Subject: Dust cap for 1.5 inch cam-and-groove adapters

We supply hoses, pumps and tanks to farms and small chemical stores. Their 1.5 inch male adapters are left open when a line is parked. Dirt gets in and liquid runs out. We need a dust cap that closes the adapter and holds back what is left in the line. We expect to sell 50,000 a year.

The adapter follows A-A-59326. Its nose is 53.4 mm in diameter. Its round groove has a radius of 11.1 mm and a 42.9 mm root, centred 17.5 mm behind the nose. Farms already stock the standard's flat gasket, 55.6 x 41.3 x 6.35 mm, so the cap should use that size.

The contents are water, liquid fertiliser and mild chemicals, never gas. A pump left on can put 4 bar behind the cap, sometimes for weeks. Work is at around 20 °C, outdoors, in sun and rain.

One person fits and removes it without tools, in gloves; allow for a finger 25 mm thick. No single movement of the hand should need more than 100 N, on wet or dry adapters of plastic or steel.

Capped hoses are pulled through 120 mm round sleeves under the yard. The closed cap must pass, with anything loose folded in. A snag of 20 N on whatever the hand uses to open it must not let it open.

Caps get lost, so ours will hang on a chain that ends in a hook of 5 mm wire. Keep the cap under 200 g so that it doesn't drag on the chain.

It has to leave the factory for 5 dollars or less, or we can't sell it beside imported ones.

The designer's answer:

## What 4 bar does to a 1.5 inch cap

A pump surge can pass 4 bar, so I size for 5. If liquid creeps under the whole gasket, the pressure acts on 55.6 mm: 0.5 MPa x 2,428 mm² = 1,214 N, or about 610 N a side with two holding points.

The gasket pushes back too. Squeezed by 1 mm over the 900 mm² between its hole and the adapter's nose, I estimate 1,000 N, or 500 N a side. That is still to be measured.

The other load cases are a 100 N hand at the end of a handle and a 20 N snag there.

## Holding on to the groove

| Option | At the brief's limits | Verdict |
|---|---|---|
| Push-on cap held by friction | 4 bar on the 53.4 mm nose pushes with 900 N | Blows off, or can't be pulled off by hand |
| Fixed hook on one side, one cam opposite | The hook must stand about 3.8 mm into the bore; the nose has 0.4 mm of side play | The adapter can't enter |
| Two opposed cams | 610 N of pressure each, even squeeze | Chosen |

The handles could stand square to the axis when shut. With pivots 31.2 mm from the axis and 70 mm handles, that is 202 mm across, too wide for a 120 mm sleeve. So they fold along the body, toward the closed end.

## Where the cam bites

Each lobe has a 6.3 mm radius, set 2.4 mm off its pivot. Shut, it stands 3.8 mm into the bore and bears on the groove's flank nearest the nose. The contact force lies 40° from the axis, so each pin carries (610 + 500) / 0.77 = about 1,450 N.

The lobe passes its high point 12° before the arm stops. The squeeze is then about 1.0 mm, a sixth of the gasket, once the pins' play is taken up.

The arm swings 119° between stops. Shut, its web rests on a flat land on the body's lower band, 20 to 24 mm from the pivot. Fully open, its neck meets a buffer over the window. The head then clears the bore by about 0.1 mm, so nothing blocks the adapter.

## Keeping it shut in the sleeve

The high point squeezes the gasket only about 0.03 mm more than the stop does, so friction does most of the holding. On a wet adapter (friction 0.15) that gives 650 N x 0.15 x 11.4 mm = 1.1 N·m. Being past centre adds 650 N x 0.26 mm = 0.17 N·m. A 20 N snag at the handle's end makes 1.4 N·m, more than the two together, so it could open a wet arm even with a fresh gasket. Passing centre isn't enough alone.

I add a wire clip through both ears, just over a step on the arm's head. The arm can then lift 7° and is still 5° past centre. The snag puts 20 x 70 / 6.6 = 212 N on the wire. Even spread evenly over the 12.5 mm between the ears, that bends it to about 820 MPa, and spring wire this thin yields above 1,000. Each ear takes 106 / (1.6 x 8.7) = 8 MPa from it. The clip parks on the pull ring when not in use.

## A plastic body round steel pins

Cast aluminium suffers in fertiliser. It would also add about 80 g to a body of some 50 cm³ (2.7 against 1.13 g/cm³), and take the cap past 200 g. Moulded polypropylene with 30% glass resists these liquids and suits the cost aim.

Its weak point is creep round the pins. Each ear is 8.7 mm thick there, which gives 725 / (5.45 x 8.7) = 15 MPa of bearing pressure. Above and below the pin the ears are relieved from inside, because solid ears would mould with voids.

The end wall is 4.1 to 4.4 mm thick over most of its middle, 3.4 mm in the sprue's small well over the chain lug, and at least 5.1 mm under the gasket. A 65 mm band surrounds the gasket's recess. The waist above it is 60.5 mm, leaving at least 3.1 mm of wall. The windows open on the mouth side of the gasket, so they stay outside the seal.

## Keeping the gasket in an open cap

The gasket lies in a 56 mm recess behind a 53.8 mm bore, so its rim is held by 0.9 mm a side. Stripping that undercut off a core would stretch the bore by 4%, too much for this stiff compound, and a collapsing core is costly. I turn the recess after moulding.

## Pieces and how they are made

| Piece, count | Material | Process | What it asks of the shape |
|---|---|---|---|
| Body, 1 | PP with 30% glass | Injection moulded, then drilled and turned | Halves part in the lug's plane; ear and lug holes lie along the pull; slides form the bore and windows |
| Gasket, 1 | EPDM, 60 Shore A | Compression moulded | Parting line at half height, off the sealing faces |
| Cam arm, 2 | Stainless steel 304 | Investment cast, pivot hole drilled | Fillets between web and flange; fed through the heavy head |
| Pivot pin, 2 | Stainless steel 304, drawn wire | Cold headed, knurl rolled | Plain shank, chamfered nose |
| Pull ring, 2 | Spring steel, zinc plated | Coiled | Close coils |
| Safety clip, 2 | Spring steel, zinc plated | Bent | Inside radii of 1.5 wire diameters or more |

At 50,000 caps a year, hard tooling is spread over enough pieces. The body's sprue enters the middle of the end wall, so the wall and seat fill outward without a weld line. It is drilled away in the same chucking that turns the recess.

The lobe is straight across and the groove is round, so they meet almost at a point. That rules out plastic arms.

## Bought parts

None is bought complete. The pin wire must be ordered with a yield strength of at least 450 MPa, since bending reaches 150 to 280 MPa and annealed 304 yields at about 230.

## Putting it together

1. Drill off the sprue, turn the recess and gauge the bore.
2. Fold the gasket through the bore and let it spread.
3. Set an arm between its ears and press in the pin, smooth end first, until flush.
4. Turn the body half a turn and repeat.
5. Wind a ring through each arm's eye and snap a clip on it.
6. Try the cap on a master adapter.

## Against the brief

| Target | Verdict |
|---|---|
| Standard adapter | Met on size: bore 53.8 to 54.3 mm for a 53.4 mm nose. Cam position to be tested on a master adapter |
| Standard gasket | Met. A square-edged spare is pinched by about 0.5 mm at its rim |
| 4 bar, for weeks | Missed by estimate. At 5 bar I estimate a 53 MPa peak in the recess's corner, so at least 53 x 4/5 = 42 MPa at 4 bar; the compound breaks at about 80 MPa when loaded briefly but bears only about 40 MPa for long. The body must be thickened there and at the ears' peaks named below until all stay under 40 MPa at 5 bar, then tested; how much has to be worked out, and thick spots may mould with voids. Tightness isn't shown either: how much of the 1.0 mm squeeze outlasts weeks of creep and gasket set has to be worked out, then leak-tested |
| Liquids, sun and rain | To be tested on the moulding compound, and on the zinc-plated rings and clips, which fertiliser can attack |
| 100 N by hand | Closing an arm: on dry steel, 57.5 mm handles would miss, at an estimated 110 N. The 70 mm ones bring that down to 110 x 57.5 / 70 = 90 N, too near the limit to trust until the gasket's force is measured. When wet or on plastic it takes an estimated 33 to 49 N. The longer handles also load the stops by a fifth more, which has to be checked. Opening an arm, and fitting and pulling a clip, are to be tested |
| No tools, 25 mm gloved finger | No tools: met. Finger in a pull ring: met by about 1 mm. The handle's back takes up part of a ring that is pulled outward: one 27.6 mm inside would leave only about 23 mm, so the rings are 31 mm inside and leave 23 + 3.4 = 26.4 mm. Grip on a clip: not shown. Its loop is only 8.4 - 1.6 = 6.8 mm inside, so a glove has to pinch it; if that slips in a trial, the clip needs a larger loop. With the arms shut they hang 28 mm from the axis, clear of the chain's hook |
| 120 mm sleeve | Met: about 108 mm over the flared ends of the fitted clips, rings folded in |
| 20 N snag | On the handles and rings: met with the clips fitted. On a clip itself: to be tested, since a snag could pull it off |
| 5 mm chain hook | Met: 6.5 mm hole |
| Under 200 g | Estimated at 170 g as drawn; to be weighed with the thicker body |
| 50,000 a year | Tooling is chosen for this volume |
| 5 dollars | Not costed. The moulded body, cold-headed pins and wire parts serve it |

The weak spots are mine to own. Peaks of 45 to 50 MPa also sit beside the clip holes and where the ears' lower slopes meet the band, so creep decides the lasting rating. Weld lines form in the bridges over the windows, outside the seal. The cam begins its squeeze on the groove's lip, which adds to the closing effort. Pressure in a cap heated by the sun needs its own test. Opened with the pump still on, the cap can fly off and spray the user. The model has no vent or warning, so a way to let the pressure out first has to be worked out before release.

Still to be drawn, as the model that follows doesn't have them:

- Thicker body: holds up release, since a cracked cap can spray whoever is near.
- Way to let the pressure out before opening: holds up release, since a cap opened under pressure can fly off and spray the user.

design.py (build123d, millimetres) builds the pieces and their assembly, and ends with product, the parts list, where each made piece names the folder of its shop programs. Its other words: bodies: what moves as one, the first standing still; joins: how the copies of a body hold; joints: a tree, each at 0 in the pose drawn; holds_by: the pair that keeps a setting, or hand, or load; flexible: thin and springy; stops: copies that meet at the end of a range; order: each copy with the way it comes from, and how far; show: about six seconds of the product at work; stands: false if it is held, hung or bolted down; mounted: what a wall, door or bench holds; slack: loose by nature, but captive; part_of: the larger machine; in_place: wound, tied or threaded where it sits; yearly: how many are made in a year; spec: the ratings, loads, sizes and flows of such a product.

FILE: design.py
"""Cam-and-groove dust cap, type DC, 1.5 inch: a moulded cup with two cam arms, pull rings and safety clips."""
from math import acos, cos, degrees, hypot, radians, sin, tan

from build123d import *


# Body: its axis is z, with the rim of the closed end at z = 0
BAND_D, WAIST_D, HEIGHT = 65, 60.5, 46
WAIST_LOW, WAIST_HIGH = 11.2, 40
RIM_R, EDGE_R, PANEL_R, DOME = 1.2, 0.6, 0.8, 1.4
RIB_ANGLE, RIB_X = 36, 22.5  # a rib's inner flank is radial, its outer one opens along y
DRAFT, SLIDE_DRAFT, SHOULDER_DRAFT = 1, 0.5, 5
EAR_X, EAR_Y, EAR_Z, EAR_TIP, EAR_RISE = 41.2, 15, 27, 10, 13.5  # the edges slope at 45 degrees
EAR_R, EAR_BLEND = 3, 2.5
RELIEF_Y, RELIEF_LEAN, RELIEF_R = 11, 2.5, 1.2  # against voids, the ears are thinned from the inside above and below the pin
BOSS_LOW, BOSS_HIGH = 21, 31  # between these an ear keeps its full thickness round both holes
ROOT_R, ROOT_LAND = 3.5, 0.2  # a wide cove leads the lower relief into the sill and the band
SCOOP_IN, SCOOP_OUT, SCOOP_Z, SCOOP_R = 9.5, 12.7, 38.2, 1.5  # against voids, the ears' tops are scooped outside the band
MARK_AT, MARK_D, MARK_DEEP = (-32.6, 32.6), 5.5, 0.15  # ejector mark on one ear
SEAM_W, SEAM_H = 0.4, 0.1  # the mould's seam across the closed end
LUG_Z, LUG_R, LUG_HOLE, LUG_T, LUG_SLOPE, LUG_BLEND = -9.8, 5.7, 6.5, 4, 21, 1.5
PIVOT_X, PIVOT_Z, PIN_HOLE, PIN_SINK = 31.2, 25.4, 5.5, 5.9
LOCK_X, LOCK_D, LOCK_SINK = 37.8, 3, 4.2  # a safety clip in these holes stops the step on the arm's head before the cam is back at dead centre

# Socket to A-A-59326, 1.5 inch: takes the 53.4 adapter, whose R11.1 groove (root 42.9) lies 17.5 behind its nose
BORE_D, LEAD_IN, MOUTH_D = 53.8, 6, 55.5  # the bore widens with its draft to 54.3, then flares
SEAT_Z, SEAT_ID, FLOOR_Z, FLOOR_D = 4.7, 40, 3, 32  # the seat is flat under the whole gasket, and the floor inside it is dished
WELL_Z, WELL_D, WELL_RIM_D = 2, 7, 11  # the sprue stands in a shallow well over the lug, where the end wall is heaviest
RECESS_D, RECESS_H, RECESS_R, SEAT_STOCK = 56, 6.5, 1.5, 0.3  # the undercut that keeps the gasket is turned, and the seat faced
WINDOW_W, WINDOW_LOW, WINDOW_HIGH, SILL_SLOPE = 12.5, 13.8, 35, 18  # the open arm stops on a buffer over the window
GASKET_OD, GASKET_ID, GASKET_T, GASKET_R = 55.6, 41.3, 6.35, 1.2  # the standard's gasket, 60 Shore A, with a rounded rim

# Arm: the pivot is its origin, x points outward and the handle runs down z
ARM_W, WEB_T = 12, 3.4
CAM_R, CAM_THROW, CAM_ANGLE = 6.3, 2.4, 231  # squeezes the gasket by a sixth and shuts 12 degrees past centre
STEP, STEP_ANGLE, STEP_FOOT_Z = (7.5, 1.6), 29, -6.5  # shut, the step lies 0.1 under the safety clip's wire
PIVOT_D, FLANGE_T, ARM_EDGE = 5.6, 1.5, 0.5
BACK_X, WEB_X, BOSS_X = 10.5, 3.8, -0.3
THROAT_Z, KNEE_Z, BOSS_Z, HEEL_Z, TIP = -11.5, -15.3, -54.3, -63.3, (0.5, -70)
SHOULDER = ((0, -10.7), (6, -12.5))  # the curve on which the head's full width ends
EYE, EYE_D = (4.2, -60.5), 4.4
WEB_BLEND, BOSS_BLEND, KNEE_R, HEEL_R = 3.2, 1.2, 6, 3
SHUT, OPEN = -7, 112  # each stop is a flat land on the body: for the web on the wide band, for the neck on the buffer

# Pin: its shank slips through the ears; the knurl's teeth bite into the ear that it enters, and its grooves take what they push aside
PIN_D, PIN_L, PIN_LEAD = PIN_HOLE - 0.05, 2 * EAR_Y, 0.5
KNURL_D, KNURL_TEETH = 5.75, 16
KNURL_L, KNURL_LEAD, KNURL_ROOT, KNURL_TIP = 6, 1, 5.15, 5.8  # the teeth are rolled to just short of a sharp tip

# Pull ring and safety clip
RING_R, RING_WIRE, RING_PITCH, RING_TURNS = 16.5, 2, 2.05, 1.75
CLIP_WIRE, CLIP_LEG, CLIP_LOOP, CLIP_LOOP_ANGLE, CLIP_BEND = 1.6, 45.5, 4.2, 209, 3.2
CLIP_WAVE = [(11.8, -57), (9.3, 50), (12.5, -53), (6.3, 0)]  # each straight after the loop, and the bend that ends it

LIFT = 93.7
ARM_SWING, RING_SWING, RING_TWIST = (17.5, 7), (21, 24), (-10, -4)
RING_EYE, RING_DROP = 340, 0.8  # how far along its coil the ring passes the eye, and how far it sags in it
CLIP_PLACE = (((48.36, 14.46, -53.68), (94, -4, 48.5)), ((32.84, -13.88, -54.3), (94, 18, 52)))


def bore_r(z):
    return BORE_D / 2 + (z - SEAT_Z - RECESS_H) * tan(radians(SLIDE_DRAFT))


def socket(stock=0):
    """The room inside the cup, as moulded; the stock on the seat thins out toward the heavy corner."""
    with BuildPart() as room:
        with BuildSketch(Plane.XZ):
            Polygon((0, WELL_Z), (WELL_D / 2, WELL_Z), (WELL_RIM_D / 2, FLOOR_Z), (FLOOR_D / 2, FLOOR_Z),
                    (SEAT_ID / 2, SEAT_Z), (SEAT_ID / 2 + 1, SEAT_Z + stock), (bore_r(SEAT_Z), SEAT_Z + stock / 3),
                    (bore_r(HEIGHT - LEAD_IN), HEIGHT - LEAD_IN), (MOUTH_D / 2, HEIGHT), (0, HEIGHT), align=None)
        revolve()
    return room.part


def on_body(point, swing):
    """Where a point of the arm's outline lies when the arm is swung out so far."""
    return Vector(point).rotate(Axis.Z, swing) + (PIVOT_X, PIVOT_Z)


def buffer():
    """The underside of the buffer: along the window's roof, then up the land on which the open arm stops."""
    foot, knee = (on_body(p, OPEN) for p in ((STEP[0], STEP_FOOT_Z), (BACK_X, KNEE_Z)))
    land, far = (foot + (knee - foot) * (z - foot.Y) / (knee - foot).Y for z in (WINDOW_HIGH, HEIGHT + 1))
    return land + Vector(-WINDOW_W, 0).rotate(Axis.Z, DRAFT), land, far


def slot():
    """The room between a pair of ears, from inside the bore outward, up to the buffer."""
    roof, land, far = buffer()
    with BuildPart() as room:
        with BuildSketch(Plane.YZ.offset(BORE_D / 2 - 2)):
            Rectangle(WINDOW_W, HEIGHT, align=(Align.CENTER, Align.MIN))
        extrude(amount=2 * EAR_X, taper=-SLIDE_DRAFT)
        with BuildSketch(Plane.XZ):
            Polygon(roof, land, far, (roof.X, far.Y), align=None)
        extrude(amount=WINDOW_W, both=True, mode=Mode.SUBTRACT)
    return room.part


def cam_window():
    """The window for a cam, and the land on which its arm stops when shut."""
    web = [on_body((WEB_X, z), SHUT) for z in (KNEE_Z, BOSS_Z)]
    sill = [(BAND_D / 2 + x, WINDOW_LOW - x * tan(radians(SILL_SLOPE))) for x in (-10, 2)]
    with BuildPart() as window:
        with BuildSketch(Plane.XZ):
            Polygon(*sill, (EAR_X, HEIGHT), (sill[0][0], HEIGHT), align=None)
        extrude(amount=WINDOW_W, both=True)
        add(slot(), mode=Mode.INTERSECT)
        with BuildSketch(Plane.XZ):
            Polygon(*web, (EAR_X, web[1].Y), align=None)
        extrude(amount=WINDOW_W / 2, both=True)
    return window.part


def recess():
    """The undercut for the gasket, with a round corner where the end wall meets the side wall."""
    with BuildPart() as room:
        with Locations((0, 0, SEAT_Z + RECESS_H / 2)):
            Cylinder(RECESS_D / 2, RECESS_H)
        fillet(room.edges().sort_by(Axis.Z)[0], RECESS_R)
    return room.part


def ear_reliefs():
    """Two reliefs in the inner face of each ear of a pair. They end on the window's sill and roof, so they leave no lip and spare the buffer."""
    roof, land, far = buffer()
    rise = (far.X - roof.X) * tan(radians(DRAFT))
    boss = [(far.X, BOSS_LOW + rise), (roof.X, BOSS_LOW)]
    with BuildPart() as reliefs:
        # Below the pin: down the outside of the wide band, and in over the sill
        with BuildSketch(Plane.XZ):
            Polygon((roof.X, SEAT_Z), (far.X, SEAT_Z), *boss, align=None)
        extrude(amount=EAR_Y, both=True)
        Cylinder(BAND_D / 2 + ROOT_LAND, HEIGHT, mode=Mode.SUBTRACT)
        with BuildSketch(Plane.XZ):
            Polygon((roof.X, WINDOW_LOW), (far.X, WINDOW_LOW - rise), *boss, align=None)
            # Above the pin: in under the stop's land and the roof
            Polygon((roof.X, BOSS_HIGH), (far.X, BOSS_HIGH - rise), far, land, roof, align=None)
        extrude(amount=EAR_Y, both=True)
        # Drafted sides, and a floor that leaves the wall as thick as at the waist
        with BuildSketch(Plane.YZ.offset(roof.X)):
            Trapezoid(2 * RELIEF_Y, 2 * HEIGHT, 90 - RELIEF_LEAN, align=(Align.CENTER, Align.MIN))
        extrude(amount=EAR_X, taper=-SLIDE_DRAFT, mode=Mode.INTERSECT)
        Cylinder(WAIST_D / 2, 2 * HEIGHT, mode=Mode.SUBTRACT)
        # The wide cove at the ear's root, then a smaller one round the rest
        rim = reliefs.faces().filter_by(Axis.Y, tolerance=2 * RELIEF_LEAN).edges()
        fillet([e for e in rim if e.center().X < LOCK_X and SEAT_Z + 1 < e.center().Z < WINDOW_LOW], ROOT_R)
        rim = reliefs.faces().filter_by(Axis.Y, tolerance=2 * RELIEF_LEAN).edges()
        fillet([e for e in rim if e.center().X < far.X - 1 and e.center().Z > WINDOW_LOW + ROOT_R], RELIEF_R)
    return reliefs.part


def ear_scoops():
    """A scoop in the top of each ear of a pair, with a ramp up to the buffer's back; they stop at the band."""
    half = [(WINDOW_W / 2, WAIST_HIGH), (SCOOP_IN, SCOOP_Z), (SCOOP_OUT, SCOOP_Z), (SCOOP_OUT, HEIGHT)]
    with BuildPart() as scoops:
        with BuildSketch(Plane.YZ.offset(BORE_D / 2)) as outline:
            Polygon(*half, *[(-y, z) for y, z in half[::-1]], align=None)
            fillet(outline.vertices().group_by(Axis.Y)[0], SCOOP_R)
        extrude(amount=EAR_X - BORE_D / 2, taper=-DRAFT)
        Cylinder(BAND_D / 2, 3 * HEIGHT, mode=Mode.SUBTRACT)
    return scoops.part


def ear_pairs():
    scoops = ear_scoops()
    with BuildPart() as ears:
        with BuildSketch(Plane.XZ) as outline:
            half = [(BORE_D / 2 - 3, EAR_TIP / 2 + EAR_RISE), (EAR_X - EAR_RISE, EAR_TIP / 2 + EAR_RISE), (EAR_X, EAR_TIP / 2)]
            Polygon(*[(x, EAR_Z - z) for x, z in half], *[(x, EAR_Z + z) for x, z in half[::-1]], align=None)
            fillet(outline.vertices().group_by(Axis.X)[-1], EAR_R)
        extrude(amount=EAR_Y, both=True, taper=DRAFT)
        fillet([e for e in ears.edges() if abs(e.center().Y) > EAR_Y - 0.01 and e.center().X > BAND_D / 2], EDGE_R)
        add([slot(), scoops], mode=Mode.SUBTRACT)
        mirror(about=Plane.YZ)
    return ears.part


def chain_lug():
    x, z = LUG_R * cos(radians(LUG_SLOPE)), LUG_Z - LUG_R * sin(radians(LUG_SLOPE))
    root = x + (1 - z) * tan(radians(LUG_SLOPE))
    with BuildPart() as lug:
        with BuildSketch(Plane.XZ):
            with BuildLine():
                Polyline((x, z), (root, 1), (-root, 1), (-x, z))
                ThreePointArc((-x, z), (0, LUG_Z - LUG_R), (x, z))
            make_face()
        extrude(amount=LUG_T / 2, both=True, taper=DRAFT)
        fillet([e for e in lug.edges() if abs(e.center().Y) > LUG_T / 2 - 0.01 and e.center().Z < 0], EDGE_R)
    return lug.part


def panels():
    """The six sunk panels of the waist, between bands, ribs and ears."""
    band, waist = BAND_D / 2, WAIST_D / 2
    with BuildPart() as sunk:
        with BuildSketch() as rib:
            foot, lean = Vector(0, waist - 1).rotate(Axis.Z, -RIB_ANGLE), band / 4 * tan(radians(DRAFT))
            Polygon(foot, (RIB_X + lean, band / 2), (RIB_X - lean, band), foot * 1.3, align=None)
            mirror(about=Plane.YZ)
            mirror(about=Plane.XZ)
            Circle(waist)
            Rectangle(2 * EAR_X, 2 * EAR_Y)
            fillet([v for v in rib.vertices() if abs(v.Y) < EAR_Y + 0.01 and abs(v.X) < waist], EAR_BLEND)
        core = extrude(amount=HEIGHT, mode=Mode.PRIVATE)
        with BuildSketch(Plane.XZ):
            step = (band - waist + 1) * tan(radians(SHOULDER_DRAFT))
            Polygon((waist - 1, WAIST_LOW + step), (2 * band - waist + 1, WAIST_LOW - step),
                    (2 * band - waist + 1, WAIST_HIGH + step), (waist - 1, WAIST_HIGH - step), align=None)
        revolve()
        add(core, mode=Mode.SUBTRACT)
    return sunk.part


def panel_edges(body):
    return body.edges().filter_by_position(Axis.X, 2 - RIB_X, RIB_X - 2).filter_by_position(Axis.Z, WAIST_LOW - 1, WAIST_HIGH + 1)


def make_body(finished=True):
    """As moulded, it has stock on the seat and no gasket recess."""
    band = BAND_D / 2
    ears, lug, sunk, window, reliefs, undercut = ear_pairs(), chain_lug(), panels(), cam_window(), ear_reliefs(), recess()
    room = socket(0 if finished else SEAT_STOCK)
    with BuildPart() as body:
        # Cup, with a slightly domed end wall
        with BuildSketch(Plane.XZ) as cup:
            with BuildLine():
                TangentArc((0, -DOME), (band, 0), tangent=(1, 0))
                Polyline((band, 0), (band, HEIGHT), (0, HEIGHT), (0, -DOME))
            make_face()
            fillet(cup.vertices().group_by(Axis.X)[-1], RIM_R)
        revolve()
        # Chain lug
        add(lug)
        fillet([e for e in body.edges().filter_by_position(Axis.Z, -DOME, 0) if e.center().length < 2 * LUG_R], LUG_BLEND)
        with Locations(Plane.XZ * Pos(0, LUG_Z)):
            Hole(LUG_HOLE / 2, LUG_T)
        # Seam, in the plane of the lug
        with BuildSketch(Plane.XZ):
            with BuildLine():
                seam = ThreePointArc((RIM_R - band, -SEAM_H), (0, -DOME - SEAM_H), (band - RIM_R, -SEAM_H))
                Polyline(seam @ 0, (0, 1), seam @ 1)
            make_face()
        extrude(amount=SEAM_W / 2, both=True)
        # Ears and waist; the two wide panels have round corners and a soft rim
        add(ears)
        add(sunk, mode=Mode.SUBTRACT)
        fillet([e for e in panel_edges(body) if e.length < BAND_D - WAIST_D], PANEL_R)
        fillet([e for e in panel_edges(body) if hypot((e @ 0.5).X, (e @ 0.5).Y) > band - 0.01], EDGE_R)
        # Socket, cam windows, and the recess that is turned for the gasket
        add(room, mode=Mode.SUBTRACT)
        with PolarLocations(0, 2):
            add([window, reliefs], mode=Mode.SUBTRACT)
        if finished:
            add(undercut, mode=Mode.SUBTRACT)
        # Holes in the ears, for the pins and the safety clips
        for face in (Plane.XZ.offset(EAR_Y), Plane.XZ.rotated((0, 0, 180)).offset(EAR_Y)):
            with Locations(face):
                with Locations((PIVOT_X, PIVOT_Z), (-PIVOT_X, PIVOT_Z)):
                    CounterSinkHole(PIN_HOLE / 2, PIN_SINK / 2, EAR_Y, 60)
                with Locations((LOCK_X, EAR_Z), (-LOCK_X, EAR_Z)):
                    CounterSinkHole(LOCK_D / 2, LOCK_SINK / 2, EAR_Y, 60)
        with BuildSketch(Plane.XZ.offset(EAR_Y)):
            with Locations(MARK_AT):
                Circle(MARK_D / 2)
        extrude(amount=-MARK_DEEP, mode=Mode.SUBTRACT)
    return body.part


def make_gasket():
    with BuildPart() as gasket:
        with BuildSketch():
            Circle(GASKET_OD / 2)
            Circle(GASKET_ID / 2, mode=Mode.SUBTRACT)
        extrude(amount=GASKET_T)
        fillet(gasket.edges().filter_by(GeomType.CIRCLE).group_by(SortBy.RADIUS)[-1], GASKET_R)
    return gasket.part


def make_pin():
    start = PIN_L - KNURL_L
    with BuildPart() as pin:
        # Shank with a nose, and a ramp up to the knurl
        with BuildSketch(Plane.XZ):
            Polygon((0, 0), ((PIN_D - PIN_LEAD) / 2, 0), (PIN_D / 2, PIN_LEAD), (PIN_D / 2, start),
                    (KNURL_D / 2, start + KNURL_LEAD), (KNURL_D / 2, PIN_L), (0, PIN_L), align=None)
        revolve()
        # The knurl's grooves
        with BuildSketch(Plane.XY.offset(start)):
            Circle(KNURL_D)
            star = [Vector(d / 2, 0).rotate(Axis.Z, k * 180 / KNURL_TEETH) for k, d in enumerate([KNURL_ROOT, KNURL_TIP] * KNURL_TEETH)]
            Polygon(*star, align=None, mode=Mode.SUBTRACT)
        extrude(amount=KNURL_L, mode=Mode.SUBTRACT)
    return pin.part


def flanks(outline, blend):
    """The hollows in both sides of the handle, down to the web."""
    with BuildPart() as hollows:
        with BuildSketch(Plane.XZ.offset(WEB_T / 2)):
            make_face(outline)
        extrude(amount=ARM_W)
        fillet(hollows.edges().group_by(Axis.Y)[-1], blend)
        mirror(about=Plane.XZ)
    return hollows.part


def make_arm(hole=PIVOT_D):
    cam = Vector(CAM_THROW, 0).rotate(Axis.Z, CAM_ANGLE)
    knee, heel, tip = Vector(BACK_X, KNEE_Z), Vector(BACK_X, HEEL_Z), Vector(TIP)
    throat, notch, boss = Vector(WEB_X, THROAT_Z), Vector(WEB_X, BOSS_Z), Vector(BOSS_X, EYE[1])
    bent = (tip - heel).normalized()
    lip = tip + bent.rotate(Axis.Z, -90) * FLANGE_T
    under = BACK_X - FLANGE_T
    step, foot = Vector(STEP), Vector(STEP[0], STEP_FOOT_Z)
    nape = cam + Vector(CAM_R, 0).rotate(Axis.Z, STEP_ANGLE)
    chin = cam + (throat - cam).normalized().rotate(Axis.Z, -degrees(acos(CAM_R / (throat - cam).length))) * CAM_R
    with BuildLine() as handle:
        arc = ThreePointArc(*SHOULDER, (under, KNEE_Z - 0.5))
        tail = [lip + bent * (under - lip.X) / bent.X, lip + bent * 10]
        Polyline(arc @ 1, *tail, (tail[1].X, SHOULDER[0][1]), arc @ 0)
    with BuildLine() as eye:
        Polyline((under - WEB_BLEND - 1, BOSS_Z + 1), (under, BOSS_Z - WEB_BLEND), *tail, (tail[1].X, BOSS_Z + 1), close=True)
    hollows = [flanks(handle.edges(), WEB_BLEND), flanks(eye.edges(), BOSS_BLEND)]
    with BuildPart() as arm:
        # Side outline: cam head with its step, neck, handle and inward-bent tip
        with BuildSketch(Plane.XZ) as outline:
            with BuildLine():
                ThreePointArc(nape, cam + (-CAM_R, 0), chin)
                Polyline(chin, throat, notch, boss, lip, tip, heel, knee, foot, step, nape)
            make_face()
            for corners, r in (([knee, notch], KNEE_R), ([throat, heel, boss, foot], HEEL_R), ([tip, lip, step, nape], ARM_EDGE + 0.2)):
                fillet([outline.vertices().sort_by_distance(c)[0] for c in corners], r)
        extrude(amount=ARM_W / 2, both=True)
        fillet(arm.edges().filter_by(Axis.Y, reverse=True), ARM_EDGE)
        # Hollow flanks leave a T section, and a flat boss round the eye
        for hollow in hollows:
            add(hollow, mode=Mode.SUBTRACT)
        with Locations(Plane.XZ):
            Hole(hole / 2, ARM_W)
        with Locations(Plane.XZ * Pos(*EYE)):
            Hole(EYE_D / 2, ARM_W)
    return arm.part


def make_ring():
    with BuildPart() as ring:
        with BuildLine():
            coil = Helix(RING_PITCH, RING_PITCH * RING_TURNS, RING_R)
        with BuildSketch(Plane(coil @ 0, z_dir=coil % 0)):
            Circle(RING_WIRE / 2)
        sweep(is_frenet=True)
    return ring.part


def make_clip():
    """The centre of the loop is the origin, and the straight leg points along -x."""
    with BuildPart() as clip:
        with BuildLine():
            leg = Line((-CLIP_LEG, -CLIP_LOOP), (0, -CLIP_LOOP))
            last = JernArc(leg @ 1, leg % 1, CLIP_LOOP, CLIP_LOOP_ANGLE)
            for length, angle in CLIP_WAVE:
                last = Line(last @ 1, last @ 1 + (last % 1) * length)
                if angle:
                    last = JernArc(last @ 1, last % 1, CLIP_BEND, angle)
        with BuildSketch(Plane(leg @ 0, z_dir=leg % 0)):
            Circle(CLIP_WIRE / 2)
        sweep()
    return clip.part


# Places, right side then left: the left is the right turned half a turn about the axis
BASE = Pos(Z=LIFT)
SIDES = [BASE, BASE * Rot(Z=180)]
PIVOTS = [side * Pos(PIVOT_X, 0, PIVOT_Z) for side in SIDES]
ARMS = [pivot * Rot(Y=-swing) for pivot, swing in zip(PIVOTS, ARM_SWING)]
EYES = [arm * Pos(EYE[0], 0, EYE[1]) * Rot(Y=a + r) for arm, a, r in zip(ARMS, ARM_SWING, RING_SWING)]
RINGS = [eye * Rot(Z=twist) * Pos(-RING_PITCH * RING_EYE / 360, 0, -RING_R - RING_DROP) * Rot(Y=90) * Rot(Z=180 - RING_EYE)
         for eye, twist in zip(EYES, RING_TWIST)]
CLIPS = [side * Location(*place) for side, place in zip(SIDES, CLIP_PLACE)]

if __name__ == "__main__":
    body, gasket, arm, pin, ring, clip = make_body(), make_gasket(), make_arm(), make_pin(), make_ring(), make_clip()
    assembly = Compound(children=[
        BASE * body,  # Body-1
        BASE * Pos(Z=SEAT_Z) * gasket,  # Gasket-1
        *[place * arm for place in ARMS],  # Cam arm
        *[place * Pos(Y=EAR_Y) * Rot(X=90) * pin for place in PIVOTS],  # Pivot pin
        *[place * ring for place in RINGS],  # Pull ring
        *[place * clip for place in CLIPS],  # Safety clip
    ])

HANDS = (("right", 1, [0, -1, 0]), ("left", 2, [0, 1, 0]))  # name, copy, and the axis about which it swings outward


def swung(angle, ring):
    """Both arms at an angle from the cap's axis, with the rings turned so far outward from where they lie."""
    return {f"{hand} {part}": value for (hand, _, _), swing in zip(HANDS, ARM_SWING)
            for part, value in (("arm", angle - swing), ("ring.turn", ring - angle + swing))}


product = {
    "name": "Cam-and-groove dust cap, type DC, 1.5 inch",
    "yearly": 50000,

    "pieces": {
        "Body": {"folder": "body", "material": "PP-GF30", "finish": "black plastic"},
        "Gasket": {"folder": "gasket", "material": "rubber EPDM", "finish": "black rubber"},
        "Cam arm": {"folder": "cam_arm", "material": "stainless steel 304", "finish": "stainless steel"},  # its casting grade, CF8
        "Pivot pin": {"folder": "pivot_pin", "material": "stainless steel 304", "finish": "stainless steel"},
        # Ring and clip are stiff wire that is sprung open only to fit it; the ring's colour is a yellow passivate on the zinc
        "Pull ring": {"folder": "pull_ring", "material": "spring steel", "finish": "#b5a642 zinc steel", "flexible": True},
        "Safety clip": {"folder": "safety_clip", "material": "spring steel", "finish": "zinc steel", "flexible": True},
    },
    "bodies": {"cap": ["Body-1", "Gasket-1", "Pivot pin-1", "Pivot pin-2"],
               **{f"{hand} {part}": [f"{piece}-{n}"] for hand, n, _ in HANDS
                  for part, piece in (("arm", "Cam arm"), ("ring", "Pull ring"), ("clip", "Safety clip"))}},
    "joins": [["Pivot pin-1", "Body-1", "press"], ["Pivot pin-2", "Body-1", "press"]],

    "joints": [joint for (hand, n, axis), pivot, eye, clip, swing in zip(HANDS, PIVOTS, EYES, CLIPS, ARM_SWING) for joint in (
        # Off its adapter the arm is loose and falls shut; on one, the gasket holds it past centre and friction locks the cam
        {"name": f"{hand} arm", "type": "hinge", "on": "cap", "moves": f"{hand} arm", "at": pivot.position, "axis": axis,
         "range": [SHUT - swing, OPEN - swing], "holds_by": "posed"},
        {"name": f"{hand} ring", "type": "ball", "on": f"{hand} arm", "moves": f"{hand} ring", "at": eye.position, "axis": axis, "slack": True},
        # The clip is only parked here: to lock the arm it is pulled off the ring and pushed through both ears
        {"name": f"{hand} clip", "type": "ball", "on": f"{hand} ring", "moves": f"{hand} clip", "at": clip.position, "axis": axis, "slack": True})],
    "stops": [{"joint": f"{hand} arm", "at": end - swing, "between": [f"Cam arm-{n}", "Body-1"]}
              for (hand, n, _), swing in zip(HANDS, ARM_SWING) for end in (SHUT, OPEN)],
    "order": [{"put": ["Body-1"]},
              {"put": ["Gasket-1"], "from": [0, 0, 1], "travel": HEIGHT},  # folded to pass the bore, then it spreads into the recess
              {"put": ["Cam arm-1"], "from": [1, 0, 0], "travel": 30},
              {"put": ["Pivot pin-1"], "from": [0, -1, 0], "travel": PIN_L + 5},
              {"put": ["Cam arm-2"], "from": [-1, 0, 0], "travel": 30},
              {"put": ["Pivot pin-2"], "from": [0, 1, 0], "travel": PIN_L + 5},
              {"put": ["Pull ring-1", "Pull ring-2"], "in_place": "wound"},  # through the eye, like a key ring
              {"put": ["Safety clip-1", "Safety clip-2"], "in_place": "opened"}],  # the legs spring over the ring
    "show": [{"move": swung(OPEN, 30), "seconds": 1.8},
             {"move": swung(OPEN, 30), "seconds": 0.5},
             {"move": swung(25, 25), "seconds": 1.5},
             {"move": swung(SHUT, 20), "seconds": 1.2},
             {"move": swung(SHUT, 20), "seconds": 1}],
    "stands": False,
    "mounted": ["Body-1"],
    "part_of": "cam-and-groove hose coupling",
    # Each cam carries 610 N from 5 bar and 500 N from the gasket along the axis: 1450 N square to the groove's flank, through its pin
    "spec": {"size": [None, BAND_D, None], "grams": 170,
             "loads": [{"in": "Body-1", "bar": 5},  # only the floor inside the gasket is under pressure
                       *[{"on": f"Pivot pin-{n}", "newtons": 1450, "way": [-0.64 * axis[1], 0, 0.77], "at": pivot.position}
                         for (_, n, axis), pivot in zip(HANDS, PIVOTS)],
                       *[{"joint": f"{hand} arm", "newtons": 100} for hand, _, _ in HANDS]]},
}
